Subject: electric actuator for our web-guide stands

We build roll stands that shift sideways to keep a running web of paper or film in line. For these we need an electric linear actuator, 300 a year on a yearly order.

It needs a stroke of 152.4 mm and a thrust of 2,500 N both ways at 24 mm/s, with short peaks of 3,600 N. It trims to and fro almost constantly, two shifts a day. The stand runs level on its own bearings, so there is no weight to hold. Our controller supplies 30 V DC at 4.5 A, and 6.5 A at most, reversed over two wires. It reads a speed signal and stops on current at the ends of travel; there are no limit switches. The plug is an M16 circular type with six pins.

At the rear the actuator hangs on our rod end, ISO 12240-4 K size 12: bore 12 mm, 16 mm wide, head up to 34 mm. At the front it takes hold of the stand's lug, which is 54 mm thick with a plain 18.1 mm bore along the stroke, and must hold it without slack. Fully in, the rear pin may be no more than 650 mm from the lug's near face. Cables aside, keep the body within 140 mm wide and 330 mm high, and the whole under 20 kg. Our centring switch clamps on a fixed 9 mm round rod beside the stroke and needs a moving target at mid-stroke.

The air carries paper dust and some splashes, so IP54. Where the moving end closes on the body, leave the 25 mm finger gap of ISO 13854. Our fitters must be able to grease it without dismantling.

This is a middle-priced product: sound, with no luxury. We take it that you have the usual machine shop, welding and assembly, with outside suppliers for sheet metal, castings, forgings, mouldings, gears, heat treatment and plating.

# The design

**What 135 W can push**

The stand asks for 2,500 N × 0.024 m/s = 60 W at the rod. The controller gives 30 V × 4.5 A = 135 W. A plain trapezoidal screw of about 20 mm diameter is roughly 40 % efficient, so the motor would have to deliver 60 / (0.4 × 0.95) = 158 W, more than the supply puts in. I take a bought 20 × 5 ball screw at about 90 %. It can be driven backwards, but the stand runs level and the controller holds it.

The motor is a bought brushed unit with a tachogenerator for the speed signal: 0.8 N m at 860 rpm. Straight on the screw it would give about 900 N. With a 3:1 reduction and 95 % in the drive, the thrust is 0.8 × 3 × 0.95 × 0.9 × 2π / 0.005 = 2,580 N, and the speed is 860 / 3 × 5 / 60 = 23.9 mm/s.

**Folding the length**

A motor in line with the screw is the simplest layout. My folded layout measures 571 mm from rear pin to lug face when fully in. In line, I would save about 70 mm of case depth and add 290 mm of motor: 791 mm before any coupling, against 650 allowed. So the motor lies above the cylinder and both stand out of one case.

A single gear pair could join them. Motor and bearing housing need at least 38 + 59 = 97 mm between centres, so a 3:1 pair has a wheel of 2 × 97 × 3/4 = 146 mm, wider than the 140 mm limit. A toothed belt has no such tie. I use a 5 mm pitch belt, 15 mm wide and 565 mm long, on 18 and 54 teeth. It sets the centres at 190.3 mm, which leaves 92 mm of height between motor and switch rod for the customer's switch.

The belt pull is 0.8 N m / 14.3 mm = 56 N, or 81 N at 6.5 A. A tension of 100 N keeps the slack side tight. The motor plate slides 9 mm down to let the belt on and 2 mm up for wear. A boss on its back carries the motor in the case's window until the screws are tight. A wedge on the case's step lifts the plate until a span rings at about 110 Hz, which is 100 N for this belt.

**The thrust path**

Two 15 × 35 × 11 angular-contact bearings, back to back, take push and pull in the bearing housing. They stand 0.5 mm out of their seat, so the retainer really clamps them. The screw has a core of 17.2 mm. With some 200 mm between bearing and nut at full reach, and the nut end taken as free, it buckles at about 55 kN, so buckling decides nothing.

The ball nut screws into one end of an aluminium carrier, and an aluminium thrust tube of 45 mm with a 35 mm bore into the other. The tube's weakest section, the relief behind its rear thread, has 282 mm²: 13 MPa at 3,600 N. Two PTFE rings guide the carrier in the 70 mm barrel, a bronze bush guides the tube at the front, and an acetal guide steadies the screw's tip inside the tube. Four 8 mm tie rods hold head plate, gland and barrel to the housing.

At the rear a steel fork, 16.2 mm wide inside, takes the rod end. The throat is 18 mm from the pin, against a head radius of 17. Its screws enter from inside the cover. Both 12 mm pins work in double shear: 3,600 / (2 × 113 mm²) = 16 MPa. They are shoulder screws, so their nuts can't close the forks.

**Keeping the tube from turning**

The nut's torque, about 2.2 N m, tries to turn the tube. The lug can't resist this alone, because the rear rod end lets the whole body roll. A clamp block on the tube therefore carries an 11 mm stainless guide rod, 55.5 mm above the axis, which slides through a bush in the head plate. It sees 2.2 / 0.0555 = 40 N. At full reach it hangs 182 mm free and bends 0.57 mm, which moves the stroke by 0.008 mm, or 0.012 mm at 3,600 N.

The rod's free end is also the target for the switch. At mid-stroke it stands 70 mm behind the head plate, beside a fixed 9 mm rod that reaches 157 mm back.

**Holding the lug**

A hinged link follows small errors of alignment. Its 18 mm shank passes through the lug, whose near face meets a turned collar. The shank is 53 mm long, 1 mm less than the lug, so the nut clamps the lug and not the shank's shoulder. The nut acts through two sleeved seats that meet end to end, and push and pull both go through solid steel. A coil spring lies round the sleeves. No thrust passes through it, and it is the first piece I would drop if price presses.

**Ends of travel, air and grease**

The controller stops on current, so the rod has to run into something. A ring of hard rubber at each end of the barrel stands 4 mm out of its seat. I estimate 4,900 N and 3.1 mm of squeeze for a run in at full speed, still to be tested. After 4 mm the carrier meets metal.

Each stroke moves 240 cm³ of air (the 45 mm tube over 152.4 mm). It passes the gaps in the guide rings and a hole in the housing, and leaves the case through a sintered filter. A wiper, O-rings and sealant on the flat seams keep dust and splashes out.

With the rod fully out, an M6 port in the barrel lines up with a funnel in the carrier, and a needle nozzle greases the nut from outside. The tube's bush has a plug of its own in the gland. It lies close to the switch rod and needs the needle nozzle too.

**Making 300 a year**

That number doesn't carry a die for the case. Case, cover, plates and clamp block are milled from 6061; most of the round pieces are turned. I pay for tooling in two places: the clevis, whose bosses, arms and hub all differ in width, is an investment casting, and the buffers are moulded. Screw, bearings, belt, motor, seals and pins are bought.

The cylinder is built first, from the bearings forward, then bolted to the case. The large pulley follows, then the motor with its plate and small pulley, the belt and the cover, and last the clevis, link and plug. For a new belt the rear pin is drawn, the cover comes off with its fork, and the motor plate is slackened. Two cables, for power and speed, run from the motor to one plug; none moves with the rod.

**Against the brief**

- Stroke 152.4 mm: met, 152.4 between the buffers.
- 2,500 N: 2,580 N calculated. The 3 % in hand must also cover wiper, bush and bearings. Their drag must be worked out before release; above 80 N the motor needs more torque at 4.5 A. Then to be tested.
- 24 mm/s: about 24.4 calculated at 2,500 N. The motor's 0.8 N m at 860 rpm is 72 W, or 16 V at 4.5 A, and the other 14 V are lost in it. With 3 % less load about 0.4 V of these come free, which gives 860 × 16.4 / 16 = 880 rpm. If wiper, bush and bearings use up that 3 %, the speed is 23.9 and misses by 0.1, and the motor needs a winding of lower resistance. To be tested.
- 3,600 N peak: about 3,720 N at 6.5 A by the same sum, of which drag may take 120 N at most; to be tested.
- Supply, speed signal and plug: met, with a 30 V, 4.5 A motor, a tachogenerator and six pins in M16.
- Rod end and switch rod: met. Lug: missed. The lug is clamped without slack, but the pins have 0.04 mm of play in each hole. At the front that gives up to 0.08 mm at each reversal, so the pin must fit tighter there. A lug thinner than the shank must be packed out to 54 mm.
- Pin to lug 650 mm: met, 571.
- 140 × 330 mm: met, 120 × 293, or 295 high once the belt's take-up is used.
- 20 kg: estimated at 17 to 18; to be weighed.
- Finger gap 25 mm: met, 29.6 between clamp block and head, and 25.6 with the buffer squeezed by its full 4 mm.
- IP54: to be tested.
- Two-shift life: not shown. The hours of screw, bearings and brushes, and the motor's heat at 14 V × 4.5 A = 63 W, must be worked out, then tested.
- Greasing in place: met.
- Middle price: not costed; needs suppliers' prices for 300 a year.

The weak spots are my own trades, and they stay open. There is no brake, so a side pull can move the stand when power is off; I must ask the customer whether it may. Stopping depends on the controller's current limit, whose setting he must confirm. The belt has no jack screw, so its tension depends on the fitter's wedge and ear; the motor plate should get one.

design.py (build123d, millimetres) builds the pieces and their assembly, and ends with product, the parts list, where each made piece names the folder of its shop programs. Its other words: bodies: what moves as one, the first standing still; joins: how the copies of a body hold; joints: a tree, each at 0 in the pose drawn; holds_by: the pair that keeps a setting, or hand, or load; flexible: thin and springy; stops: copies that meet at the end of a range; couples: gears, screws, belts and cables; cables: drawn only; order: each copy with the way it comes from, and how far; show: about six seconds of the product at work; stands: false if it is held, hung or bolted down; mounted: what a wall, door or bench holds; slack: loose by nature, but captive; part_of: the larger machine; carries: the load of its use; yearly: how many are made in a year; spec: the ratings, loads, sizes and flows of such a product; drives: what moves each axis; tools: tool points with their payload; unit: two parts of one bought reducer or screw. Part 1 of 2:

FILE: design.py
"""Web-guide linear actuator: 30 V DC motor, 3:1 toothed belt, 20 x 5 ball screw, 152.4 mm stroke.

The stroke runs along +x, and x = 0 is the seam between case and cover. A piece on the stroke's
axis is built with its own z along the stroke, its x across and its y up.
"""
import math

from build123d import *


# ---- Main sizes
STROKE = 152.4
STROKE_OUT = 26  # how far the rod can still run out from where it is drawn
AXIS_Z = 62
CENTRES = 190.3  # screw to motor, as a 565-5M belt sets it
MOTOR_Z = AXIS_Z + CENTRES
FIT = 0.06  # play of a spigot or slip fit, taken off the shaft
CLOSE_FIT = 0.04  # the same for the pivot pins, and for the pilots that centre ball nut and tube
LEAD_IN, SMALL_LEAD_IN = 0.5, 0.3
PITCH = {4: 0.7, 5: 0.8, 6: 1, 8: 1.25, 10: 1.5, 16: 2}  # ISO 261 coarse
FINE = 1.5  # pitch of the large fine threads
RELIEF_W = 3
TAP_DRILL = {4: 3.3, 5: 4.2, 6: 5, 8: 6.8, 10: 8.5}
CLEAR = {5: 5.5, 6: 6.6, 8: 9, 10: 11}  # ISO 273 medium
DRILL_PAST = 3  # pitches of plain hole under a blind thread
DOWEL_D, DOWEL_L, DOWEL_IN = 6, 16, 10  # ISO 2338
DOWEL_SLIP_D, DOWEL_SLIP_L = 6.1, 6.5
PIN_D, PIN_THREAD, PIN_HEAD_D, PIN_HEAD_H = 12, 10, 18, 9  # the pivot bolts are ISO 7379 shoulder screws
REAR_BOLT_THREAD, FRONT_BOLT_THREAD = 12, 16  # each shoulder is as long as its fork is wide, so that the nut can't close the fork

# ---- Belt case and cover
CASE_W, CASE_H, CASE_D = 120, 293, 80
CASE_TOP_D, STEP_Y = 54, 132
POCKET_R, POCKET_W, POCKET_TOP, POCKET_CORNER = 50, 83, 219, 12
POCKET_D, WELL_D, WELL_TOP = 44, 64, 120
WINDOW_W, TENSION, TAKE_UP = 42, 9, 2  # the motor slides down by TENSION to take the belt, and up by TAKE_UP as it wears
COVER_T = 10
EDGE_X, EDGE_IN, WAIST_Y = 51, 9, 44
COVER_SCREWS = [(s * EDGE_X, y) for y in (EDGE_IN - AXIS_Z, WAIST_Y, CASE_H - AXIS_Z - EDGE_IN) for s in (-1, 1)]
COVER_DOWELS = [(-EDGE_X, 70), (EDGE_X, 150)]
COVER_THREAD = 18
BREATHER_Y, BREATHER_D = 95, 5  # passes the 240 cm3 of air that a stroke displaces
FILTER_D, FILTER_T, FILTER_SEAT_D = 12, 3, 12.2
AIRWAY_D = 3

# ---- Rear bracket
BRACKET_W, BRACKET_H, BRACKET_L, BRACKET_PIN = 65, 38, 36, 24
BRACKET_GAP, BRACKET_BASE = 16.2, 6  # for an ISO 12240-4 K rod end of size 12: 16 wide, with a head of 34 at most
BRACKET_PILOT_D, BRACKET_PILOT_L, BRACKET_RECESS = 20, 2.5, 3
BRACKET_SCREWS = [(s * 22, t * 12) for s in (-1, 1) for t in (-1, 1)]
BRACKET_THREAD = 17

# ---- Motor plate and motor
PLATE_T, PLATE_UP, PLATE_DOWN, PLATE_CLIP = 8, 40.5, 48, 8
PLATE_SCREWS = [(s * EDGE_X, t * 17) for s in (-1, 1) for t in (-1, 1)]
PLATE_THREAD = 13
# A boss on the plate's back slides in the case's window, and carries the motor until the screws are tight.
PLATE_BOSS_D, PLATE_BOSS_L, PLATE_BORE, PLATE_RECESS = WINDOW_W - 0.2, 3, 34, 3
MOTOR_X = CASE_TOP_D + PLATE_T
MOTOR_PILOT_D, MOTOR_PCD, SINK_D = 40, 55, 11.4  # motor face, 4 x ISO 10642 M5
BELL_D, BELL_L, SHELL_D, SHELL_END, TACHO_D, MOTOR_L = 73, 40, 76, 250, 72, 290
BELL_BORE, BELL_WALL, SHELL_BORE, SHIELD_T, TACHO_WALL = 60, 16, 68, 14, 2
STACK_D, STACK_FROM, STACK_L, COMMUTATOR_D, MOTOR_SHAFT_D = 51, 66, 146, 26, 15
BRUSH_AT, BRUSH_ANGLE, CAP_D, CAP_H = 31, 124, 17, 5
BRASS_AT, POWER_AT, SIGNAL_AT, SIGNAL_ANGLE = 260, 26, 267, 186
CABLE_D, CORE_D, GROMMET_D = 5.4, 1.8, 8

# ---- Belt drive, HTD 5M
BELT_PITCH, BELT_W, BELT_BACK, PITCH_LINE = 5, 15, 1.7, 0.57
SMALL_TEETH, LARGE_TEETH = 18, 54
SMALL_OD = round(SMALL_TEETH * BELT_PITCH / math.pi - 2 * PITCH_LINE, 1)
LARGE_OD = round(LARGE_TEETH * BELT_PITCH / math.pi - 2 * PITCH_LINE, 1)
GROOVE_D, GROOVE_DEPTH, TOOTH_R = 3.2, 2.2, 0.5
PULLEY_X, PULLEY_L, FACE_W = 22, 30, 18
LARGE_HUB_D, SMALL_HUB_D, SET_SCREW_AT = 30, 20, 25
FLANGE_D, FLANGE_BORE, FLANGE_T = 33, 22, 2
STAKE_D, STAKE_T = 24, 0.6  # the lips that are spun over the flanges
HOLDING_D, HOLDING_PCD = 6, 56  # a pin spanner holds the large pulley while its end screw is tightened
END_WASHER_D, END_WASHER_T, END_NIP = 20, 4, 0.5
JOURNAL_D = 12
SUPPORT_D, SUPPORT_T = 18, 1.2  # DIN 988 hardened washer between the screw's shoulder and the aluminium hub: 56 MPa at 6.5 kN
LARGE_PULLEY_L = PULLEY_L - SUPPORT_T
KEY_W, KEY_L, KEY_AT, KEY_SEAT, KEYWAY_TO = 4, 14, 14.5, 2.5, 7.8  # DIN 6885 A 4 x 4

# ---- Bearing housing
HOUSING_D, HOUSING_L, CONE_L, CONE_D = 118, 53, 7, 90
SPIGOT_D, SPIGOT_L = 66, 9.5
BEARING_BORE, BEARING_D, BEARING_W = 15, 35, 11  # 7202 B
BEARING_NIP = 0.5  # the pair stands out of its seat, so that the retainer clamps the outer rings
BEARING_X = CASE_D - SPIGOT_L - BEARING_NIP
SEAT_END = BEARING_X + 2 * BEARING_W - CASE_D
SHOULDER_BORE, SHOULDER_L, NUT_ROOM_D, AIRWAY_Y = 29, 4, 48, 22
HOUSING_PCD, HOUSING_THREAD, DOWEL_ANGLE = 84, 17, 45
RETAINER_D, RETAINER_T, RETAINER_PCD, RETAINER_THREAD = 62, 10, 49, 12
SPACER_D, SPACER_L, LOCKNUT_D, LOCKNUT_L = 21, 8, 24, 8.6

# ---- Barrel, gland and tie rods
BARREL_D, BARREL_BORE, BARREL_L, BARREL_SEAT = 82, 70, 227, 17
BARREL_X = CASE_D + HOUSING_L - BARREL_SEAT
ORING_CORD, ORING_DEPTH, ORING_W, ORING_AT = 2, 1.5, 2.7, 3.5  # ISO 3601 groove
BUFFER_D, BUFFER_BORE, BUFFER_T, BUFFER_FOOT_D, BUFFER_FOOT = 60, 49, 16, 63.6, 1.5  # NBR of 90 Shore A, centred by its foot
BUFFER_SEAT_D, BUFFER_GIVE = 64, 4  # squeezed by all its give, a buffer fills 80% of its seat
BUFFER_SEAT = BUFFER_T - BUFFER_GIVE
GLAND_X, GLAND_L = BARREL_X + BARREL_L, 16
GLAND_SPIGOT, GLAND_PILOT_D, GLAND_PILOT_L, TUBE_CLEAR = 10, 60, 8, 46.5
PILOT_ORING_AT = GLAND_L + 2
GREASE_AT, GREASE_ANGLE, GREASE_THREAD = 8.5, 122, 10
BUSH_D, BUSH_L, BUSH_PRESS = 50, 20, 0.08  # diameters to ISO 4379
GREASE_GROOVE, GREASE_GROOVE_D, GREASE_HOLE = 4, 49, 2.5
TIE_D, TIE_PCD, TIE_L, TIE_THREAD = 8, 100, 272, 30
TIE_SPOT_D, TIE_TAPPED = 11, 21
TIE_STUD = 19  # the rear thread, which is run home to its end like a stud's
TIE_KEY, TIE_SOCKET, TIE_PILOT_D, TIE_PILOT_L = 4, 4, 4.1, 5.5  # hexagon socket in the front end

# ---- Head plate and its rods
HEAD_X = GLAND_X + GLAND_L
HEAD_W, HEAD_UP, HEAD_T, HEAD_CORNER = 88, 66, 20, 5
NUT_POCKET_W, NUT_POCKET_D, TIE_HOLE = 22, 8, 8.5
GLAND_RECESS = GLAND_PILOT_L + 0.5
WIPER_D, WIPER_L = 55, 7  # ISO 6195 B, 45 x 55 x 7
GUIDE_D, GUIDE_Y, GUIDE_L, GUIDE_BUSH_D = 11, 55.5, 213, 15
GUIDE_COLLAR_D, GUIDE_COLLAR_T, GUIDE_RECESS_D = 18, 2, 18.5  # the guide bush is pressed in up to its collar
ROD_SEAT, KNOCK_OUT_D = 17, 4  # guide rod and sensor rod stand on the floors of their seats
GUIDE_FLAT_L, GUIDE_FLAT = 8, 0.8
GUIDE_BUSH_BORE, GUIDE_PRESS = 11.2, 0.05  # the bore is wide enough for the scatter of two centre distances
SENSOR_D, SENSOR_L, SENSOR_X = 9, 157, 25

# ---- Ball screw and thrust tube
LEAD, SCREW_D, SCREW_L = 5, 20, 258
SCREW_AF, SCREW_FLATS_L = 17, 8  # a spanner holds the screw by its tip while the locknut is tightened
BALL_D, BALL_PCD = 3.2, 20.4
SCREW_X = BEARING_X + 2 * BEARING_W
NUT_D, NUT_L, NUT_THREAD, NUT_NOSE = 38, 40, 35, 14  # ball nut with an M35 x 1.5 nose
TIP_D, TIP_BORE, TIP_L, TIP_PCD = 34.6, 12.1, 16, 25
TIP_FLOAT = 0.3  # the end washer seats on steel and leaves the acetal free
SCREW_REAR, SCREW_TIP, END_THREAD = PULLEY_X + END_NIP - SCREW_X, SCREW_L + TIP_L + TIP_FLOAT, 12.5
CARRIER_OUT = GLAND_X - GLAND_SPIGOT - BUFFER_GIVE
CARRIER_D, CARRIER_L = 69, round(CARRIER_OUT - STROKE - BUFFER_GIVE - BARREL_X, 1)
CARRIER_FRONT = CARRIER_OUT - STROKE_OUT
CARRIER_X = CARRIER_FRONT - CARRIER_L
NUT_SEAT, TUBE_SEAT, TUBE_PILOT = 21, 21, 5  # the nut's body and a land on the tube are fitted in the carrier
TUBE_VENT_D, HOOK_D, HOOK_DEPTH = 2.5, 6, 5  # a hook spanner holds the carrier
# With the rod run fully out, a needle nozzle passes through the port in the barrel's far side into the carrier's funnel;
# the grease goes round the groove under it and through the nut's own hole to the balls.
LUBE_AT, LUBE_D, FUNNEL_D, LUBE_GROOVE_D, NUT_LUBE_D = 16.5, 3, 5, 41, 4
PORT_AT, PORT_THREAD, PORT_SPOT_D, PORT_SPOT = CARRIER_OUT - CARRIER_L + LUBE_AT - BARREL_X, 6, 12.5, 0.6
RING_BORE, RING_W, RING_AT = 66.9, 9.7, 3  # for guide band off the roll, 1.5 thick, with 0.1 of play in the barrel
RING_GAP = 4  # air passes through it from end to end of the barrel
TUBE_D, TUBE_PLAY, TUBE_BORE, TUBE_L = 45, 0.1, 35, 257
TUBE_THREAD, TUBE_NOSE = 42, 14
TUBE_AF, TUBE_FLATS_L = 41, 12  # spanner flats next to the carrier, which never reach the bush
TUBE_FLATS_AT = TUBE_PILOT + 1 + TUBE_FLATS_L / 2
TUBE_X = CARRIER_FRONT - TUBE_PILOT
TUBE_END = TUBE_X + TUBE_L
PLUG_THREAD, PLUG_L, PLUG_TAPPED, PLUG_FLANGE, PLUG_FLANGE_D = 38, 20, 22, 4, 42
SPANNER_HOLE, SPANNER_PCD, SPANNER_DEPTH = 4, 28, 6
STUD_D, STUD_L = 18, 33

# ---- Clamp block
CLAMP_W, CLAMP_UP, CLAMP_DOWN, CLAMP_T, CLAMP_CORNER = 62, 70, 39, 20, 2
CLAMP_X = TUBE_END - CLAMP_T
CLAMP_BORE, CLAMP_CONE = 43, 1  # the block stops on a cone of the tube, which also leads the wiper on
SLIT_W, CLAMP_SCREW_Y, CLAMP_CBORE_D, CLAMP_CBORE, CLAMP_THREAD = 2, -29, 11, 7, 19
RACK_HOLE, RACK_HOLE_Y, RACK_DEPTH = 2.5, 60, 5

# ---- Clevis and spring link
JAM_X, JAM_AF, JAM_T, JAM_TURN = 562, 36, 11, 24
HUB_AF, HUB_L = 25, 11
FORK_W, FORK_GAP, FORK_BACK, FORK_REACH, FORK_R = 44, 30, 10, 33, 6
BOSS_D, BOSS_W, BOSS_GAP, BOSS_R, CHEEK_LEAD_IN = 26, 55, 20, 1.5, 1
PIN_X = JAM_X + JAM_T + HUB_L + FORK_REACH
LINK_DROOP, LINK_SWING = 11, 119  # either way from straight, the eye's neck meets the fork's back
EYE_BUSH_D, EYE_BUSH_L, EYE_FLANGE_D, EYE_FLANGE_T, EYE_PLAY = 14, 9, 20, 1, 0.4  # two ISO 3547 flanged bushes
EYE_H, EYE_T, EYE_L, NECK_D, NECK_L = 28, BOSS_GAP - 2 * EYE_FLANGE_T - EYE_PLAY, 28, 26, 12
EYE_BAR, NECK_BLEND = 35, 6
NECK_END_D, NECK_TAPER = 21, 5  # the weld fills this taper, behind the rod's collar
SOCKET_D, SOCKET_L = 14, 14  # the rod's spigot in the eye
# The roll stand's lug, bored 18.1 and 54 thick or packed out to that, is clamped on the shank between the collar and the inner seat.
COLLAR_D, COLLAR_L, COLLAR_R = 27, 6, 2
SHANK_D, SHANK_L, STEM_D, STEM_L, STEM_THREAD = 18, 53, 16, 69, 28
SPRING_D, SPRING_WIRE, SPRING_L, SPRING_FREE, SPRING_COILS = 28, 3.5, 48, 53, 5  # it presses with 104 N, and no thrust passes through it
# The seats' sleeves meet inside the spring and the nut is drawn up on them, so that a pull goes through solid steel.
SEAT_D, SEAT_T, SLEEVE_D, SLEEVE_L, SEAT_BORE = 28, 2, 19.5, SPRING_L / 2, 16.2
LINK_NUT_T = 15
SHANK_END = COLLAR_L + SHANK_L
SEAT_AT = EYE_L + NECK_L + SHANK_END

# ---- Plug, hanging on its cables
PLUG_AT, PLUG_WAY = (238, -52, 162), (0.46, -0.24, -0.85)
BOOT_L, BODY_L = 42, 33

UP = (Align.CENTER, Align.CENTER, Align.MIN)
DOWN = (Align.CENTER, Align.CENTER, Align.MAX)


def ring_of(pcd, count, start=0):
    turns = [math.radians(start + 360 * k / count) for k in range(count)]
    return [(pcd / 2 * math.cos(t), pcd / 2 * math.sin(t)) for t in turns]


TIES = ring_of(TIE_PCD, 4, 45)
HOUSING_SCREWS = ring_of(HOUSING_PCD, 4)
HOUSING_DOWEL = ring_of(HOUSING_PCD, 1, DOWEL_ANGLE)
RETAINER_SCREWS = ring_of(RETAINER_PCD, 4, 45)
MOTOR_SCREWS = ring_of(MOTOR_PCD, 4, 45)
HOLDING_HOLES = ring_of(HOLDING_PCD, 2, 90)
TIP_VENTS = ring_of(TIP_PCD, 3)


# ---- Features that several pieces share; each works in the open BuildPart
def facing(points, z, way=1):
    """Planes at the points of the face at z, which looks along way."""
    return [Plane((x, y, z), z_dir=(0, 0, way)) for x, y in points]


def radial(angle, radius, z):
    """The plane that touches a cylinder about z and looks outward."""
    out = Vector(math.cos(math.radians(angle)), math.sin(math.radians(angle)))
    return Plane(out * radius + Vector(0, 0, z), x_dir=(0, 0, 1), z_dir=out)


def drill(planes, d, depth, mouth=0):
    """Holes that go into the planes, with a 45 degree lead-in of mouth."""
    with BuildPart(mode=Mode.PRIVATE) as tool:
        with Locations(*planes):
            Cylinder(d / 2, depth, align=DOWN)
            if mouth:
                Cone(d / 2, d / 2 + mouth, mouth, align=DOWN)
    add(tool.part, mode=Mode.SUBTRACT)


def tap(planes, d, depth):
    """Blind threads, with the tap drill's hole under them."""
    drill(planes, d, depth)
    drill(planes, TAP_DRILL[d], depth + DRILL_PAST * PITCH[d])


def rod_seat(planes, d):
    """Blind seats, with a hole through the floor that lets air out and a drift in."""
    drill(planes, d, ROD_SEAT, LEAD_IN)
    drill(planes, KNOCK_OUT_D, 2 * ROD_SEAT)


def turned(*steps):
    """The half section of a round piece from its steps (diameter, from z, to z), to revolve about z."""
    with BuildSketch(Plane.XZ, mode=Mode.PRIVATE) as half:
        for d, z0, z1 in steps:
            with Locations((0, z0)):
                Rectangle(d / 2, z1 - z0, align=Align.MIN)
    return half.sketch


def rims(part, *places):
    """The circular edges about z with these (diameter, z)."""
    return [e for e in part.edges().filter_by(GeomType.CIRCLE) for d, z in places
            if abs(e.radius - d / 2) < 1e-3 and (e.arc_center - Vector(0, 0, z)).length < 1e-3]


def relief_d(thread):
    """Floor of the DIN 76 relief behind a fine outside thread."""
    return round(thread - 1.5 * FINE, 1)


def hexagon(af, height):
    """A hexagon on z = 0 with both ends chamfered at 30 degrees."""
    drop = af * 0.1 * math.tan(math.radians(30))
    with BuildPart(mode=Mode.PRIVATE) as p:
        with BuildSketch():
            RegularPolygon(af / 2, 6, major_radius=False)
        extrude(amount=height)
        with BuildSketch(Plane.XZ):
            Polygon((0, 0), (af * 0.49, 0), (af * 0.59, drop), (af * 0.59, height - drop),
                    (af * 0.49, height), (0, height), align=None)
        revolve(axis=Axis.Z, mode=Mode.INTERSECT)
    return p.part


# ---- Case, cover, bracket and motor plate
def pocket_outline(top):
    """Round about the large pulley, then narrow enough to pass between the cover screws."""
    waist = (POCKET_W / 2, WAIST_Y)
    lean = math.atan2(waist[1], waist[0]) - math.acos(POCKET_R / math.hypot(*waist))
    touch = (POCKET_R * math.cos(lean), POCKET_R * math.sin(lean))
    with BuildSketch(mode=Mode.PRIVATE) as s:
        with BuildLine():
            ThreePointArc((-touch[0], touch[1]), (0, -POCKET_R), touch)
            Polyline(touch, waist, (waist[0], top), (-waist[0], top), (-waist[0], waist[1]), (-touch[0], touch[1]))
        make_face()
        fillet(s.vertices().group_by(Axis.Y)[-1], POCKET_CORNER)
    return s.sketch


def make_case():
    foot = (Align.CENTER, Align.MIN, Align.MIN)
    with BuildPart() as p:
        with Locations((0, -AXIS_Z)):
            Box(CASE_W, CASE_H, CASE_TOP_D, align=foot)
            Box(CASE_W, AXIS_Z + STEP_Y, CASE_D, align=foot)
        extrude(pocket_outline(POCKET_TOP), POCKET_D, dir=(0, 0, 1), mode=Mode.SUBTRACT)
        extrude(pocket_outline(WELL_TOP), WELL_D, dir=(0, 0, 1), mode=Mode.SUBTRACT)
        with BuildSketch():
            with Locations((0, CENTRES + (TAKE_UP - TENSION) / 2)):
                SlotCenterToCenter(TENSION + TAKE_UP, WINDOW_W, rotation=90)
        extrude(amount=CASE_TOP_D, mode=Mode.SUBTRACT)
        floor = CASE_D - WELL_D
        drill(facing([(0, 0)], CASE_D), SPIGOT_D, floor, LEAD_IN)
        drill(facing(HOUSING_SCREWS, CASE_D), CLEAR[8], floor)
        drill(facing(HOUSING_DOWEL, CASE_D), DOWEL_SLIP_D, DOWEL_SLIP_L)
        drill(facing([(0, BREATHER_Y)], CASE_D), BREATHER_D, floor)
        drill(facing([(0, BREATHER_Y)], WELL_D, -1), FILTER_SEAT_D, FILTER_T)
        tap(facing([(x, y + CENTRES) for x, y in PLATE_SCREWS], CASE_TOP_D), 6, PLATE_THREAD)
        tap(facing(COVER_SCREWS, 0, -1), 10, COVER_THREAD)
        drill(facing(COVER_DOWELS, 0, -1), DOWEL_D, DOWEL_IN)
    return p.part


def make_cover():
    with BuildPart() as p:
        with Locations((0, -AXIS_Z)):
            Box(CASE_W, CASE_H, COVER_T, align=(Align.CENTER, Align.MIN, Align.MAX))
        drill(facing(COVER_SCREWS, 0), CLEAR[10], COVER_T)
        drill(facing(BRACKET_SCREWS, 0), CLEAR[6], COVER_T)
        drill(facing(COVER_DOWELS, 0), DOWEL_SLIP_D, DOWEL_SLIP_L)
        drill(facing([(0, 0)], -COVER_T, -1), BRACKET_PILOT_D, BRACKET_RECESS, LEAD_IN)
    return p.part


def make_rear_bracket():
    with BuildPart() as p:
        Box(BRACKET_W, BRACKET_H, BRACKET_L, align=DOWN)
        with Locations((0, 0, -BRACKET_BASE)):
            Box(BRACKET_GAP, BRACKET_H, BRACKET_L, align=DOWN, mode=Mode.SUBTRACT)
        Cylinder((BRACKET_PILOT_D - FIT) / 2, BRACKET_PILOT_L, align=UP)
        chamfer(rims(p, (BRACKET_PILOT_D - FIT, BRACKET_PILOT_L)), LEAD_IN)
        tap(facing(BRACKET_SCREWS, 0), 6, BRACKET_THREAD)
        drill([radial(0, BRACKET_W / 2, -BRACKET_PIN)], PIN_D, BRACKET_W, LEAD_IN)
    return p.part


def make_motor_plate():
    with BuildPart() as p:
        with BuildSketch() as s:
            with Locations((0, -PLATE_DOWN)):
                Rectangle(CASE_W, PLATE_UP + PLATE_DOWN, align=(Align.CENTER, Align.MIN))
            chamfer(s.vertices().group_by(Axis.Y)[-1], PLATE_CLIP)
            with Locations(*[(x, y + (TENSION - TAKE_UP) / 2) for x, y in PLATE_SCREWS]):
                SlotCenterToCenter(TENSION + TAKE_UP, CLEAR[6], rotation=90, mode=Mode.SUBTRACT)
        extrude(amount=PLATE_T)
        Cylinder(PLATE_BOSS_D / 2, PLATE_BOSS_L, align=DOWN)
        chamfer(rims(p, (PLATE_BOSS_D, -PLATE_BOSS_L)), 2 * LEAD_IN)
        drill(facing([(0, 0)], PLATE_T), MOTOR_PILOT_D, PLATE_RECESS, LEAD_IN)
        drill(facing([(0, 0)], PLATE_T), PLATE_BORE, PLATE_T + PLATE_BOSS_L)
        drill(facing(MOTOR_SCREWS, 0, -1), CLEAR[5], PLATE_T, (SINK_D - CLEAR[5]) / 2)
    return p.part


# ---- Belt drive
def groove_pcd(od):
    return od - 2 * GROOVE_DEPTH + GROOVE_D


def toothed(od, teeth):
    """A pulley's rim: round grooves, and rounded tips that let the belt's teeth in."""
    with BuildSketch(mode=Mode.PRIVATE) as s:
        Circle(od / 2)
        with PolarLocations(groove_pcd(od) / 2, teeth):
            Circle(GROOVE_D / 2, mode=Mode.SUBTRACT)
        fillet(s.vertices(), TOOTH_R)
    return s.sketch


def keyed_bore(z0, z1):
    drill(facing([(0, 0)], z1), JOURNAL_D, z1 - z0, LEAD_IN)
    with Locations((0, 0, z0)):
        Box(KEYWAY_TO, KEY_W, z1 - z0, align=(Align.MIN, Align.CENTER, Align.MIN), mode=Mode.SUBTRACT)


def make_screw_pulley():
    with BuildPart() as p:
        extrude(toothed(LARGE_OD, LARGE_TEETH), FACE_W, dir=(0, 0, 1))
        revolve(turned((LARGE_HUB_D, FACE_W, LARGE_PULLEY_L)), Axis.Z)
        chamfer(rims(p, (LARGE_HUB_D, LARGE_PULLEY_L)), LEAD_IN)
        drill(facing(HOLDING_HOLES, FACE_W), HOLDING_D, FACE_W)
        keyed_bore(0, LARGE_PULLEY_L)
    return p.part


def make_motor_pulley(lip_d=STAKE_D, lip_t=STAKE_T):
    """With a lip at each end, spun over its flange."""
    rear, front = -FLANGE_T, FACE_W + FLANGE_T
    with BuildPart() as p:
        extrude(toothed(SMALL_OD, SMALL_TEETH), FACE_W, dir=(0, 0, 1))
        revolve(turned((lip_d, rear - lip_t, rear), (FLANGE_BORE - FIT, rear, front), (lip_d, front, front + lip_t),
                       (SMALL_HUB_D, front, PULLEY_L)), Axis.Z)
        revolve(turned((SMALL_HUB_D, rear - lip_t, rear)), Axis.Z, mode=Mode.SUBTRACT)
        chamfer(rims(p, (SMALL_HUB_D, PULLEY_L)), 0.3)
        keyed_bore(rear, PULLEY_L)
        drill([radial(90, SMALL_HUB_D / 2, SET_SCREW_AT)], 4, SMALL_HUB_D / 2)
    return p.part


def make_pulley_flange():
    with BuildPart() as p:
        Cylinder(FLANGE_D / 2, FLANGE_T, align=UP)
        chamfer(rims(p, (FLANGE_D, 0)), 0.8)  # leads the belt in
        drill(facing([(0, 0)], FLANGE_T), FLANGE_BORE, FLANGE_T)
    return p.part


def make_end_washer():
    with BuildPart() as p:
        Cylinder(END_WASHER_D / 2, END_WASHER_T, align=UP)
        chamfer(rims(p, (END_WASHER_D, END_WASHER_T)), LEAD_IN)
        drill(facing([(0, 0)], END_WASHER_T), CLEAR[5], END_WASHER_T)
    return p.part


def make_belt():
    # The belt has 113 teeth; those of the two free spans are drawn
    lean = math.asin((LARGE_OD - SMALL_OD) / 2 / CENTRES)
    span = CENTRES * math.cos(lean)

    def loop(grow):
        big, small = LARGE_OD / 2 + grow, SMALL_OD / 2 + grow
        a = (big * math.cos(lean), big * math.sin(lean))
        b = (small * math.cos(lean), CENTRES + small * math.sin(lean))
        with BuildSketch(mode=Mode.PRIVATE) as s:
            with BuildLine():
                ThreePointArc((-a[0], a[1]), (0, -big), a)
                Line(a, b)
                ThreePointArc(b, (0, CENTRES + small), (-b[0], b[1]))
                Line((-b[0], b[1]), (-a[0], a[1]))
            make_face()
        return s.sketch

    r = LARGE_OD / 2 - 0.3
    teeth = [(side * (r * math.cos(lean) - s * math.sin(lean)), r * math.sin(lean) + s * math.cos(lean))
             for s in range(18, int(span) - 10, BELT_PITCH) for side in (-1, 1)]
    with BuildPart() as p:
        with BuildSketch():
            add(loop(BELT_BACK))
            add(loop(0), mode=Mode.SUBTRACT)
            with Locations(*teeth):
                Circle(GROOVE_D / 2 - 0.1)
        extrude(amount=BELT_W)
    return p.part


def make_key():
    with BuildPart() as p:
        with BuildSketch(radial(0, JOURNAL_D / 2 - KEY_SEAT, 0)):
            SlotOverall(KEY_L, KEY_W)
        extrude(amount=KEY_W)
    return p.part


def key_seat(z):
    with Locations((0, 0, z)):
        add(make_key(), mode=Mode.SUBTRACT)


# ---- Cylinder
def make_bearing_housing():
    floor = HOUSING_L - BARREL_SEAT
    with BuildPart() as p:
        with BuildSketch(Plane.XZ):
            Polygon((0, 0), (HOUSING_D / 2, 0), (HOUSING_D / 2, HOUSING_L - CONE_L), (CONE_D / 2, HOUSING_L), (0, HOUSING_L), align=None)
        revolve(axis=Axis.Z)
        Cylinder((SPIGOT_D - FIT) / 2, SPIGOT_L, align=DOWN)
        revolve(turned((BEARING_D, -SPIGOT_L, SEAT_END), (SHOULDER_BORE, SEAT_END, floor),
                       (NUT_ROOM_D, SEAT_END + SHOULDER_L, floor), (BUFFER_SEAT_D, floor - BUFFER_SEAT, floor),
                       (BARREL_D, floor, HOUSING_L)), Axis.Z, mode=Mode.SUBTRACT)
        chamfer(rims(p, (SPIGOT_D - FIT, -SPIGOT_L), (BEARING_D, -SPIGOT_L), (HOUSING_D, 0)), LEAD_IN)
        chamfer(rims(p, (BARREL_D, HOUSING_L)), 1)
        drill(facing(TIES, HOUSING_L), TIE_SPOT_D, CONE_L)
        tap(facing(TIES, HOUSING_L - CONE_L), TIE_D, TIE_TAPPED)
        tap(facing(HOUSING_SCREWS, 0, -1), 8, HOUSING_THREAD)
        tap(facing(RETAINER_SCREWS, -SPIGOT_L, -1), 5, RETAINER_THREAD)
        drill(facing(HOUSING_DOWEL, 0, -1), DOWEL_D, DOWEL_IN)
        drill(facing([(0, AIRWAY_Y)], -SPIGOT_L, -1), AIRWAY_D, SPIGOT_L + SEAT_END + SHOULDER_L)  # the barrel breathes into the case
    return p.part


def make_bearing_retainer():
    with BuildPart() as p:
        Cylinder(RETAINER_D / 2, RETAINER_T, align=UP)
        chamfer(rims(p, (RETAINER_D, RETAINER_T)), LEAD_IN)
        drill(facing([(0, 0)], RETAINER_T), SHOULDER_BORE, RETAINER_T, LEAD_IN)
        drill(facing(RETAINER_SCREWS, RETAINER_T), CLEAR[5], RETAINER_T)
    return p.part


def make_bearing_spacer():
    with BuildPart() as p:
        Cylinder(SPACER_D / 2, SPACER_L, align=UP)
        chamfer(rims(p, (SPACER_D, SPACER_L)), 0.3)
        drill(facing([(0, 0)], SPACER_L), BEARING_BORE + 0.1, SPACER_L, 0.3)
    return p.part


def make_buffer():
    with BuildPart() as p:
        revolve(turned((BUFFER_FOOT_D, 0, BUFFER_FOOT), (BUFFER_D, 0, BUFFER_T)), Axis.Z)
        Cylinder(BUFFER_BORE / 2, BUFFER_T, align=UP, mode=Mode.SUBTRACT)
        fillet(rims(p, (BUFFER_D, BUFFER_FOOT), (BUFFER_D, BUFFER_T), (BUFFER_BORE, BUFFER_T)), 0.5)
    return p.part


def groove(outer, floor, z, width):
    """A groove round the outside, from z on."""
    with BuildSketch(Plane.XZ, mode=Mode.PRIVATE) as s:
        with Locations((floor / 2, z)):
            Rectangle((outer - floor) / 2 + 1, width, align=Align.MIN)
    revolve(s.sketch, Axis.Z, mode=Mode.SUBTRACT)


PORT = radial(0, BARREL_D / 2 - PORT_SPOT, PORT_AT)


def make_barrel():
    od = BARREL_D - FIT
    with BuildPart() as p:
        Cylinder(od / 2, BARREL_L, align=UP)
        Cylinder(BARREL_BORE / 2, BARREL_L, align=UP, mode=Mode.SUBTRACT)
        chamfer(rims(p, (od, 0), (od, BARREL_L), (BARREL_BORE, 0)), LEAD_IN)
        chamfer(rims(p, (BARREL_BORE, BARREL_L)), 1)
        groove(od, BARREL_D - 2 * ORING_DEPTH, ORING_AT, ORING_W)
        drill([PORT.offset(PORT_SPOT)], PORT_SPOT_D, PORT_SPOT)
        drill([PORT], PORT_THREAD, BARREL_D / 2)
    return p.part


def make_gland():
    front = GLAND_L + GLAND_PILOT_L
    spigot, pilot = BARREL_BORE - FIT, GLAND_PILOT_D - FIT
    with BuildPart() as p:
        revolve(turned((spigot, -GLAND_SPIGOT, 0), (BARREL_D, 0, GLAND_L), (pilot, GLAND_L, front)), Axis.Z)
        revolve(turned((BUFFER_SEAT_D, -GLAND_SPIGOT, BUFFER_SEAT - GLAND_SPIGOT), (TUBE_CLEAR, -GLAND_SPIGOT, front),
                       (BUSH_D, front - BUSH_L, front)), Axis.Z, mode=Mode.SUBTRACT)
        chamfer(rims(p, (spigot, -GLAND_SPIGOT), (BARREL_D, 0), (pilot, front), (BUSH_D, front)), LEAD_IN)
        groove(spigot, BARREL_BORE - 2 * ORING_DEPTH, -ORING_AT - ORING_W, ORING_W)
        groove(pilot, GLAND_PILOT_D - 2 * ORING_DEPTH, PILOT_ORING_AT, ORING_W)
        port = [radial(GREASE_ANGLE, BARREL_D / 2, GREASE_AT)]
        drill(port, 6, GREASE_THREAD)
        drill(port, TAP_DRILL[6], BARREL_D / 2)
    return p.part


BUSH_GROOVE_AT = BUSH_L - GLAND_L - GLAND_PILOT_L + GREASE_AT


def make_tube_bush():
    od, bore = BUSH_D + BUSH_PRESS, TUBE_D + BUSH_PRESS  # the bore closes to size as the bush is pressed in
    with BuildPart() as p:
        Cylinder(od / 2, BUSH_L, align=UP)
        Cylinder(bore / 2, BUSH_L, align=UP, mode=Mode.SUBTRACT)
        chamfer(rims(p, (od, 0), (bore, 0)), LEAD_IN)
        groove(od, GREASE_GROOVE_D, BUSH_GROOVE_AT - GREASE_GROOVE / 2, GREASE_GROOVE)
        drill([radial(90, od / 2, BUSH_GROOVE_AT)], GREASE_HOLE, od / 2)
    return p.part


def nut_pockets():
    """Room for the tie-rod nuts: open to the side at the top, and to side and foot at the bottom."""
    reach = 2 * NUT_POCKET_W
    with BuildSketch(Plane.XY.offset(HEAD_T), mode=Mode.PRIVATE) as s:
        for x, y in TIES:
            drop = reach if y < 0 else 0
            with Locations((x + math.copysign(reach, x) / 2, y - drop / 2)):
                if drop:
                    RectangleRounded(reach + NUT_POCKET_W, drop + NUT_POCKET_W, NUT_POCKET_W / 2)
                else:
                    SlotCenterToCenter(reach, NUT_POCKET_W)
    return s.sketch


SENSOR_HOLES = [(-SENSOR_X, GUIDE_Y), (SENSOR_X, GUIDE_Y)]


def make_head_plate():
    with BuildPart() as p:
        with BuildSketch():
            with Locations((0, -HEAD_W / 2)):
                RectangleRounded(HEAD_W, HEAD_W / 2 + HEAD_UP, HEAD_CORNER, align=(Align.CENTER, Align.MIN))
        extrude(amount=HEAD_T)
        extrude(nut_pockets(), -NUT_POCKET_D, mode=Mode.SUBTRACT)
        drill(facing([(0, 0)], HEAD_T), TUBE_CLEAR, HEAD_T)
        drill(facing([(0, 0)], HEAD_T), WIPER_D, WIPER_L, LEAD_IN)
        drill(facing([(0, 0)], 0, -1), GLAND_PILOT_D, GLAND_RECESS, 2 * LEAD_IN)
        drill(facing([(0, GUIDE_Y)], 0, -1), GUIDE_RECESS_D, GUIDE_COLLAR_T)
        drill(facing([(0, GUIDE_Y)], GUIDE_COLLAR_T, -1), GUIDE_BUSH_D, HEAD_T, SMALL_LEAD_IN)
        drill(facing(TIES, HEAD_T), TIE_HOLE, HEAD_T)
        rod_seat(facing(SENSOR_HOLES, 0, -1), SENSOR_D)
    return p.part


def make_guide_bush():
    od = GUIDE_BUSH_D + GUIDE_PRESS
    with BuildPart() as p:
        revolve(turned((GUIDE_COLLAR_D, 0, GUIDE_COLLAR_T), (od, 0, HEAD_T)), Axis.Z)
        chamfer(rims(p, (od, HEAD_T)), LEAD_IN)
        drill(facing([(0, 0)], HEAD_T), GUIDE_BUSH_BORE, HEAD_T, LEAD_IN)
    return p.part


def make_tie_rod():
    with BuildPart() as p:
        Cylinder(TIE_D / 2, TIE_L, align=UP)
        chamfer(rims(p, (TIE_D, 0), (TIE_D, TIE_L)), 0.8)
        drill(facing([(0, 0)], TIE_L), TIE_PILOT_D, TIE_PILOT_L)
        socket(TIE_KEY, TIE_L, TIE_SOCKET)
    return p.part


def make_sensor_rod():
    """It enters the head plate at full section."""
    d = SENSOR_D - FIT
    with BuildPart() as p:
        revolve(turned((d, -SENSOR_L, ROD_SEAT)), Axis.Z)
        chamfer(rims(p, (d, -SENSOR_L), (d, ROD_SEAT)), LEAD_IN)
    return p.part


# ---- What travels
def inner_relief(thread, z):
    """The DIN 76 relief at the end of an inside thread, from z on."""
    revolve(turned((thread + 0.5, z, z + RELIEF_W)), Axis.Z, mode=Mode.SUBTRACT)


RING_GROOVES = (RING_AT, CARRIER_L - RING_AT - RING_W - 0.1)
TUBE_VENT = radial(90, CARRIER_D / 2, CARRIER_L - TUBE_SEAT + RELIEF_W / 2)
FUNNEL = radial(0, CARRIER_D / 2, LUBE_AT)
HOOK = radial(180, CARRIER_D / 2, CARRIER_L / 2)


def make_nut_carrier():
    shoulder = CARRIER_L - TUBE_PILOT
    with BuildPart() as p:
        Cylinder(CARRIER_D / 2, CARRIER_L, align=UP)
        revolve(turned((NUT_D, 0, NUT_SEAT), (NUT_THREAD, 0, CARRIER_L), (TUBE_THREAD, CARRIER_L - TUBE_SEAT, CARRIER_L),
                       (TUBE_D, shoulder, CARRIER_L)), Axis.Z, mode=Mode.SUBTRACT)
        inner_relief(TUBE_THREAD, CARRIER_L - TUBE_SEAT)
        revolve(turned((LUBE_GROOVE_D, LUBE_AT - LUBE_D / 2, LUBE_AT + LUBE_D / 2)), Axis.Z, mode=Mode.SUBTRACT)
        chamfer(rims(p, (CARRIER_D, 0), (CARRIER_D, CARRIER_L), (NUT_D, 0), (TUBE_D, CARRIER_L)), LEAD_IN)
        chamfer(rims(p, (NUT_THREAD, NUT_SEAT), (TUBE_THREAD, shoulder)), SMALL_LEAD_IN)
        for z in RING_GROOVES:
            groove(CARRIER_D, RING_BORE, z, RING_W + 0.1)
        drill([FUNNEL], LUBE_D, CARRIER_D / 2, (FUNNEL_D - LUBE_D) / 2)
        drill([HOOK], HOOK_D, HOOK_DEPTH)
        drill([TUBE_VENT], TUBE_VENT_D, (CARRIER_D - NUT_THREAD) / 2)  # air passes in and out of the tube
    return p.part


def make_thrust_tube():
    """z = 0 is its shoulder in the carrier."""
    od, pilot, seat = TUBE_D - TUBE_PLAY, TUBE_D - CLOSE_FIT, CLAMP_BORE - TUBE_PLAY
    cone = TUBE_L - CLAMP_T + TUBE_PLAY / 2
    with BuildPart() as p:
        with BuildSketch(Plane.XZ):
            Polygon((0, -TUBE_NOSE), (TUBE_THREAD / 2, -TUBE_NOSE), (TUBE_THREAD / 2, 0), (pilot / 2, 0), (pilot / 2, TUBE_PILOT),
                    (od / 2, TUBE_PILOT + 1), (od / 2, cone), (seat / 2, cone + CLAMP_CONE), (seat / 2, TUBE_L), (0, TUBE_L), align=None)
        revolve(axis=Axis.Z)
        revolve(turned((TUBE_BORE, -TUBE_NOSE, TUBE_L), (PLUG_THREAD, TUBE_L - PLUG_TAPPED, TUBE_L)), Axis.Z, mode=Mode.SUBTRACT)
        inner_relief(PLUG_THREAD, TUBE_L - PLUG_TAPPED - RELIEF_W)
        chamfer(rims(p, (TUBE_THREAD, -TUBE_NOSE)), 1)
        chamfer(rims(p, (seat, TUBE_L), (TUBE_BORE, -TUBE_NOSE)), LEAD_IN)
        chamfer(rims(p, (pilot, 0), (PLUG_THREAD, TUBE_L)), SMALL_LEAD_IN)
        groove(TUBE_THREAD, relief_d(TUBE_THREAD), -RELIEF_W, RELIEF_W)
        with Locations(*[radial(a, TUBE_AF / 2, TUBE_FLATS_AT) for a in (90, 270)]):
            Box(TUBE_FLATS_L, TUBE_D, TUBE_D, align=UP, mode=Mode.SUBTRACT)
    return p.part


def make_tube_plug():
    tip = PLUG_FLANGE + STUD_L
    with BuildPart() as p:
        revolve(turned((PLUG_THREAD, -PLUG_L, 0), (PLUG_FLANGE_D, 0, PLUG_FLANGE), (STUD_D, PLUG_FLANGE, tip)), Axis.Z)
        chamfer(rims(p, (PLUG_THREAD, -PLUG_L), (STUD_D, tip)), 1)
        chamfer(rims(p, (PLUG_FLANGE_D, PLUG_FLANGE)), LEAD_IN)
        groove(PLUG_THREAD, relief_d(PLUG_THREAD), -RELIEF_W, RELIEF_W)
        groove(STUD_D, relief_d(STUD_D), PLUG_FLANGE, RELIEF_W)
        drill(facing(ring_of(SPANNER_PCD, 2), PLUG_FLANGE), SPANNER_HOLE, SPANNER_DEPTH)
    return p.part


def make_tip_guide():
    with BuildPart() as p:
        Cylinder(TIP_D / 2, TIP_L, align=UP)
        chamfer(rims(p, (TIP_D, TIP_L)), 1)
        drill(facing([(0, 0)], TIP_L), TIP_BORE, TIP_L, LEAD_IN)
        drill(facing(TIP_VENTS, TIP_L), AIRWAY_D, TIP_L)  # air passes as the tube moves
    return p.part


def make_clamp_block():
    middle = CLAMP_T / 2
    with BuildPart() as p:
        with BuildSketch():
            with Locations((0, -CLAMP_DOWN)):
                RectangleRounded(CLAMP_W, CLAMP_UP + CLAMP_DOWN, CLAMP_CORNER, align=(Align.CENTER, Align.MIN))
            Rectangle(SLIT_W, CLAMP_DOWN, align=(Align.CENTER, Align.MAX), mode=Mode.SUBTRACT)
        extrude(amount=CLAMP_T)
        drill(facing([(0, 0)], 0, -1), CLAMP_BORE, CLAMP_T, CLAMP_CONE)
        rod_seat(facing([(0, GUIDE_Y)], 0, -1), GUIDE_D)
        near = [Plane((-CLAMP_W / 2, CLAMP_SCREW_Y, middle), z_dir=(-1, 0, 0))]
        drill(near, CLAMP_CBORE_D, CLAMP_CBORE)
        drill(near, CLEAR[6], CLAMP_W / 2)
        tap([near[0].offset(-CLAMP_W / 2)], 6, CLAMP_THREAD)
        drill([Plane((-CLAMP_W / 2, RACK_HOLE_Y, middle), z_dir=(-1, 0, 0))], RACK_HOLE, RACK_DEPTH)
        drill([radial(90, CLAMP_UP, middle)], 4, CLAMP_UP - GUIDE_Y)
    return p.part


GUIDE_FLAT_AT = CLAMP_T / 2 - ROD_SEAT


def make_guide_rod():
    d = GUIDE_D - FIT
    with BuildPart() as p:
        Cylinder(d / 2, GUIDE_L, align=DOWN)
        chamfer(rims(p, (d, 0), (d, -GUIDE_L)), LEAD_IN)
        with Locations(radial(90, GUIDE_D / 2 - GUIDE_FLAT, GUIDE_FLAT_AT)):
            Box(GUIDE_FLAT_L, GUIDE_D, GUIDE_D, align=UP, mode=Mode.SUBTRACT)  # seat of the set screw
    return p.part


def make_jam_nut():
    with BuildPart() as p:
        add(hexagon(JAM_AF, JAM_T))
        drill(facing([(0, 0)], JAM_T), STUD_D, JAM_T)
        chamfer(rims(p, (STUD_D, 0), (STUD_D, JAM_T)), LEAD_IN)
    return p.part


def fork(gap):
    """The clevis without its holes, about its pin: x along the stroke, y along the pin."""
    end = (Align.MIN, Align.CENTER)
    with BuildPart(mode=Mode.PRIVATE) as p:
        with BuildSketch() as s:
            with Locations((-FORK_REACH, 0)):
                Rectangle(FORK_REACH, FORK_W, align=end)
            fillet(s.vertices().group_by(Axis.X)[0], FORK_R)
            with Locations((FORK_BACK - FORK_REACH, 0)):
                RectangleRounded(2 * FORK_REACH, FORK_GAP, FORK_R / 2, align=end, mode=Mode.SUBTRACT)
        extrude(amount=HUB_AF, both=True)
        with BuildSketch(Plane.YZ.offset(-FORK_REACH)):
            RegularPolygon(HUB_AF / 2, 6, major_radius=False)
        extrude(amount=-HUB_L)
        fillet([e for e in p.edges() if abs(e.center().X + FORK_REACH) < 1e-3 and abs(e.center().Y) < HUB_AF / 2
                and abs(e.center().Z) < HUB_AF - 1], 1)
        Box(4 * FORK_REACH, BOSS_W, HUB_AF, mode=Mode.INTERSECT)
        with Locations(Plane.XZ.offset(gap / 2), Plane.ZX.offset(gap / 2)):
            Cylinder(BOSS_D / 2, (BOSS_W - gap) / 2, align=UP)
        cheeks = [e for e in p.edges().filter_by(GeomType.CIRCLE) if abs(2 * abs(e.arc_center.Y) - gap) < 1e-3 and e.is_closed]
        chamfer(cheeks, CHEEK_LEAD_IN + (BOSS_GAP - gap) / 2)
        arcs = [e for e in p.edges().filter_by(GeomType.CIRCLE) if abs(e.radius - BOSS_D / 2) < 1e-3]
        roots = [e for e in arcs if e.center().X < 0 and round(2 * abs(e.arc_center.Y), 3) in (FORK_W, FORK_GAP)]
        fillet(roots + [e for e in arcs if round(2 * abs(e.arc_center.Y), 3) == BOSS_W], BOSS_R)
    return p.part


def make_clevis():
    with BuildPart() as p:
        add(fork(BOSS_GAP))
        drill([Plane.ZX.offset(BOSS_W / 2)], PIN_D, BOSS_W, LEAD_IN)
        drill([Plane.ZY.offset(FORK_REACH + HUB_L)], STUD_D, HUB_L + FORK_BACK, LEAD_IN)
    return p.part


def eye_blank():
    """The round form that the eye is cut from: the bar, a cone and the neck."""
    end, neck = EYE_L + NECK_L, EYE_L - 1
    with BuildPart(mode=Mode.PRIVATE) as p:
        with BuildSketch(Plane.XZ):
            Polygon((0, -EYE_H), (EYE_BAR / 2, -EYE_H), (EYE_BAR / 2, neck - NECK_BLEND), (NECK_D / 2, neck),
                    (NECK_D / 2, end - NECK_TAPER), (NECK_END_D / 2, end), (0, end), align=None)
        revolve(axis=Axis.Z)
    return p.part


def make_link_eye():
    """About its pin: z along the link, x along the pin."""
    end = EYE_L + NECK_L
    with BuildPart() as p:
        with BuildSketch(Plane.YZ):
            Circle(EYE_H / 2)
            Rectangle(EYE_H, EYE_L, align=(Align.CENTER, Align.MIN))
        extrude(amount=EYE_T / 2, both=True)
        revolve(turned((EYE_BAR + 1, EYE_L, end + 1)), Axis.Z)
        add(eye_blank(), mode=Mode.INTERSECT)
        drill(facing([(0, 0)], end), SOCKET_D, SOCKET_L + 1)
        drill([radial(a, EYE_T / 2, 0) for a in (0, 180)], EYE_BUSH_D, EYE_T / 2, LEAD_IN)
    return p.part


def make_link_rod():
    """z = 0 is the back of its collar; the collar's front is the face that pushes."""
    spigot, tip = SOCKET_D - 0.1, SHANK_END + STEM_L
    with BuildPart() as p:
        revolve(turned((spigot, -SOCKET_L, 0), (COLLAR_D, 0, COLLAR_L), (SHANK_D, 0, SHANK_END), (STEM_D, SHANK_END, tip)), Axis.Z)
        fillet(rims(p, (COLLAR_D, COLLAR_L)), COLLAR_R)
        fillet(rims(p, (COLLAR_D, 0)), COLLAR_R / 2)
        chamfer(rims(p, (spigot, -SOCKET_L)), LEAD_IN)
        chamfer(rims(p, (SHANK_D, SHANK_END)), SMALL_LEAD_IN)
        chamfer(rims(p, (STEM_D, tip)), 1.3)
    return p.part


def make_spring_seat():
    top = SEAT_T + SLEEVE_L
    with BuildPart() as p:
        revolve(turned((SEAT_D, 0, SEAT_T), (SLEEVE_D, SEAT_T, top)), Axis.Z)
        chamfer(rims(p, (SLEEVE_D, top)), SMALL_LEAD_IN)
        drill(facing([(0, 0)], top), SEAT_BORE, top)
    return p.part


def make_link_spring():
    return make_ring(SPRING_D - 2 * SPRING_WIRE, SPRING_D, SPRING_L)

# ---- The bought motor, with its face on z = 0
BRUSHES = [BRUSH_ANGLE, BRUSH_ANGLE + 180]
REAR_BEARING_AT, TACHO_SPIGOT_END = SHELL_END - BEARING_W - 3, SHELL_END + 13
TACHO_AT, TACHO_L, TACHO_STATOR_D, TACHO_ROTOR_D = SHELL_END + 4, 26, 48, 30


def make_motor_body():
    """Brush end, steel shell and rear shield."""
    with BuildPart() as p:
        revolve(turned((MOTOR_PILOT_D - FIT, -2.5, 0), (BELL_D, 0, BELL_L), (SHELL_D, BELL_L, SHELL_END)), Axis.Z)
        chamfer(rims(p, (SHELL_D, BELL_L)), 1.4)
        chamfer(rims(p, (SHELL_D, SHELL_END)), LEAD_IN)
        revolve(turned((MOTOR_SHAFT_D + 1, -3, SHELL_END), (SHOULDER_BORE, 2, SHELL_END - 2), (BEARING_D, 3, REAR_BEARING_AT + BEARING_W),
                       (BELL_BORE, BELL_WALL, BELL_L + 4), (SHELL_BORE, BELL_L + 4, SHELL_END - SHIELD_T)), Axis.Z, mode=Mode.SUBTRACT)
        revolve(turned((TACHO_D - 2 * TACHO_WALL, SHELL_END, TACHO_SPIGOT_END)), Axis.Z)
        revolve(turned((TACHO_D - 2 * TACHO_WALL - 8, SHELL_END, TACHO_SPIGOT_END)), Axis.Z, mode=Mode.SUBTRACT)
        drill(facing(MOTOR_SCREWS, 0, -1), 5, 11)
        drill([radial(a, BELL_D / 2, BRUSH_AT) for a in BRUSHES], 12, 10)
        drill([radial(180, BELL_D / 2, POWER_AT)], GROMMET_D, 10)
        drill([radial(a, TACHO_D / 2, BRASS_AT) for a in BRUSHES], 4, 8)
    return p.part


def make_motor_magnet():
    with BuildPart() as p:
        with BuildSketch(Plane.XZ):
            with Locations((STACK_D / 2 + 0.6, STACK_FROM)):
                Rectangle((SHELL_BORE - STACK_D) / 2 - 0.6, STACK_L, align=Align.MIN)
        revolve(axis=Axis.Z, revolution_arc=140)
    return p.part


def make_motor_armature():
    """Shaft, commutator, windings, slotted stack and the tachogenerator's rotor."""
    tip, shoulder = PULLEY_X - MOTOR_X, PULLEY_X + PULLEY_L - MOTOR_X
    with BuildPart() as p:
        revolve(turned((JOURNAL_D, tip, shoulder), (MOTOR_SHAFT_D, shoulder, TACHO_AT + TACHO_L + 2),
                       (SCREW_D, 3 + BEARING_W, REAR_BEARING_AT), (COMMUTATOR_D, BRUSH_AT - 9, BRUSH_AT + 12),
                       (STACK_D - 7, STACK_FROM - 18, STACK_FROM + STACK_L + 18), (STACK_D, STACK_FROM, STACK_FROM + STACK_L),
                       (TACHO_ROTOR_D, TACHO_AT, TACHO_AT + TACHO_L)), Axis.Z)
        fillet(rims(p, (STACK_D - 7, STACK_FROM - 18), (STACK_D - 7, STACK_FROM + STACK_L + 18)), 7)
        chamfer(rims(p, (JOURNAL_D, tip)), LEAD_IN)
        with Locations(*[radial(a, STACK_D / 2, STACK_FROM + STACK_L / 2) for a in range(0, 360, 30)]):
            Box(STACK_L, 2.5, 3, align=DOWN, mode=Mode.SUBTRACT)
        key_seat(tip + FACE_W / 2)
    return p.part


def make_motor_bearing():
    return make_ring(MOTOR_SHAFT_D + FIT, BEARING_D, BEARING_W)


def make_motor_brush():
    """Carbon brush in its holder; z = 0 is the outside of the brush end."""
    with BuildPart() as p:
        with Locations((0, 0, -4)):
            Cylinder(6, 14, align=DOWN)
            Box(8, 6, (BELL_D - COMMUTATOR_D) / 2 - 4, align=DOWN)
    return p.part


def make_brush_cap():
    with BuildPart() as p:
        revolve(turned((12, -4, 0), (CAP_D, 0, CAP_H)), Axis.Z)
        fillet(rims(p, (CAP_D, CAP_H)), 1)
        with Locations((0, 0, CAP_H)):
            Box(1.6, CAP_D, 1.5, align=DOWN, mode=Mode.SUBTRACT)
    return p.part


def make_tacho_stator():
    with BuildPart() as p:
        revolve(turned((TACHO_STATOR_D, SHELL_END, TACHO_AT + TACHO_L)), Axis.Z)
        revolve(turned((TACHO_ROTOR_D + 1, SHELL_END, MOTOR_L)), Axis.Z, mode=Mode.SUBTRACT)
    return p.part


def make_tacho_cover():
    with BuildPart() as p:
        revolve(turned((TACHO_D, SHELL_END, MOTOR_L)), Axis.Z)
        fillet(rims(p, (TACHO_D, MOTOR_L)), 1.5)
        revolve(turned((TACHO_D - 2 * TACHO_WALL, SHELL_END, MOTOR_L - TACHO_WALL)), Axis.Z, mode=Mode.SUBTRACT)
        drill([radial(a, TACHO_D / 2, BRASS_AT) for a in BRUSHES], 4, 5)
        drill([radial(SIGNAL_ANGLE, TACHO_D / 2, SIGNAL_AT)], GROMMET_D, 5)
    return p.part


def make_brass_screw():
    """Slotted screw with its washer."""
    with BuildPart() as p:
        revolve(turned((4, -6, 0), (11, 0, 1), (7.5, 1, 5)), Axis.Z)
        fillet(rims(p, (7.5, 5)), 1.2)
        with Locations((0, 0, 5)):
            Box(8, 1.2, 1.5, align=DOWN, mode=Mode.SUBTRACT)
    return p.part


def make_grommet():
    with BuildPart() as p:
        revolve(turned((GROMMET_D, -3, 0), (GROMMET_D + 2, 0, 1)), Axis.Z)
        drill(facing([(0, 0)], 1), CABLE_D, 4)
    return p.part


def make_plug_boot():
    with BuildPart() as p:
        with BuildSketch(Plane.XZ):
            Polygon((0, 0), (7, 0), (8, 27), (9.5, 29), (10, BOOT_L), (9, BOOT_L), (9, BOOT_L - 10), (0, BOOT_L - 10), align=None)
        revolve(axis=Axis.Z)
        with BuildSketch():
            SlotCenterToCenter(CABLE_D, CABLE_D)
        extrude(amount=BOOT_L, mode=Mode.SUBTRACT)
    return p.part


def make_plug():
    """M16 circular plug to IEC 61076-2-106, with six pins, a knurled sleeve and a knurled ring."""
    ring, end = BOOT_L + 14, BOOT_L + BODY_L
    with BuildPart() as p:
        revolve(turned((18, BOOT_L - 10, BOOT_L), (20, BOOT_L, ring - 1), (18, ring - 1, ring), (21, ring, end - 7), (14, end - 7, end)), Axis.Z)
        chamfer(rims(p, (21, ring), (21, end - 7)), 0.8)
        with Locations(*[radial(a, r, z) for r, z in ((10, ring - 7), (10.5, ring + 5)) for a in range(0, 360, 15)]):
            Box(7, 1, 0.4, align=DOWN, mode=Mode.SUBTRACT)
        drill(facing([(0, 0)], end), 12, 7)
        drill(facing([(0, 0)], BOOT_L - 10, -1), 13, 16)
        with Locations(*[(x, y, end - 7) for x, y in [(0, 0), *ring_of(7, 5)]]):
            Cylinder(0.75, 5.5, align=UP)
    return p.part


def make_cable_tie():
    with BuildPart() as p:
        with BuildSketch():
            SlotCenterToCenter(CABLE_D, CABLE_D + 2.4)
            SlotCenterToCenter(CABLE_D, CABLE_D + 0.4, mode=Mode.SUBTRACT)
        extrude(amount=1.25, both=True)
        with Locations((CABLE_D + 2.5, 0)):
            Box(4, 4.5, 4.5)
    return p.part


# ---- Other bought parts
def ball_track():
    """One turn of the right-handed groove that the balls run in."""
    with BuildPart(mode=Mode.PRIVATE) as p:
        with BuildLine() as path:
            Helix(LEAD, LEAD, BALL_PCD / 2)
        with BuildSketch(Plane.XZ):
            with Locations((BALL_PCD / 2, 0)):
                Circle(BALL_D / 2)
        sweep(path=path.line, is_frenet=True)
    return p.part


def make_ball_screw():
    """Rolled 20 x 5 screw with machined ends; z = 0 is the bearing shoulder."""
    rear, shoulder, tip = SCREW_REAR, PULLEY_X + PULLEY_L - SCREW_X, SCREW_TIP
    with BuildPart() as p:
        revolve(turned((JOURNAL_D - 0.02, rear, tip), (BEARING_BORE, shoulder, 0), (SCREW_D, 0, SCREW_L)), Axis.Z)
        chamfer(rims(p, (JOURNAL_D - 0.02, rear), (JOURNAL_D - 0.02, tip), (BEARING_BORE, shoulder), (SCREW_D, SCREW_L)), LEAD_IN)
        drill(facing([(0, 0)], rear, -1) + facing([(0, 0)], tip), 5, END_THREAD)
        key_seat(PULLEY_X + KEY_AT + KEY_L / 2 - SCREW_X)
        with Locations(*[radial(a, SCREW_AF / 2, SCREW_L) for a in (0, 180)]):
            Box(2 * SCREW_FLATS_L, SCREW_D, SCREW_D, align=UP, mode=Mode.SUBTRACT)
        with Locations(*[(0, 0, k * LEAD) for k in range(1, SCREW_L // LEAD + 1)]):
            add(ball_track(), mode=Mode.SUBTRACT)
    return p.part


def make_ball_nut():
    with BuildPart() as p:
        revolve(turned((NUT_D - CLOSE_FIT, -NUT_L, 0), (NUT_THREAD, 0, NUT_NOSE)), Axis.Z)
        chamfer(rims(p, (NUT_D - CLOSE_FIT, -NUT_L), (NUT_THREAD, NUT_NOSE)), 1)
        drill([radial(0, NUT_D / 2, LUBE_AT - NUT_SEAT)], NUT_LUBE_D, NUT_D / 2)  # grease hole
        drill(facing([(0, 0)], NUT_NOSE), SCREW_D + 0.1, NUT_L + NUT_NOSE)
        drill([radial(90, NUT_D / 2, 8 - NUT_L)], 8, 3)  # for a hook spanner
    return p.part


def make_ring(bore, outside, width):
    with BuildPart() as p:
        Cylinder(outside / 2, width, align=UP)
        Cylinder(bore / 2, width, align=UP, mode=Mode.SUBTRACT)
    return p.part


def make_locknut():
    with BuildPart() as p:
        add(make_ring(BEARING_BORE, LOCKNUT_D, LOCKNUT_L))
        chamfer(rims(p, (LOCKNUT_D, 0)), 1)
        with PolarLocations(LOCKNUT_D / 2, 4):
            Box(3, 4, LOCKNUT_L, align=UP, mode=Mode.SUBTRACT)
    return p.part


def make_wiper():
    with BuildPart() as p:
        with BuildSketch(Plane.XZ):
            Polygon((TUBE_CLEAR / 2, 0), (WIPER_D / 2, 0), (WIPER_D / 2, WIPER_L), (TUBE_D / 2 + 2.5, WIPER_L), (TUBE_D / 2 + 2.5, 4),
                    (TUBE_D / 2 + 0.6, WIPER_L), (TUBE_D / 2 - 0.7, WIPER_L), (TUBE_D / 2 - 0.7, WIPER_L - 1),
                    (TUBE_CLEAR / 2, 3), align=None)
        revolve(axis=Axis.Z)
    return p.part


def make_guide_ring():
    with BuildPart() as p:
        add(make_ring(RING_BORE, BARREL_BORE - 0.1, RING_W))
        Box(BARREL_BORE, RING_GAP, RING_W, align=(Align.MIN, Align.CENTER, Align.MIN), mode=Mode.SUBTRACT)
    return p.part
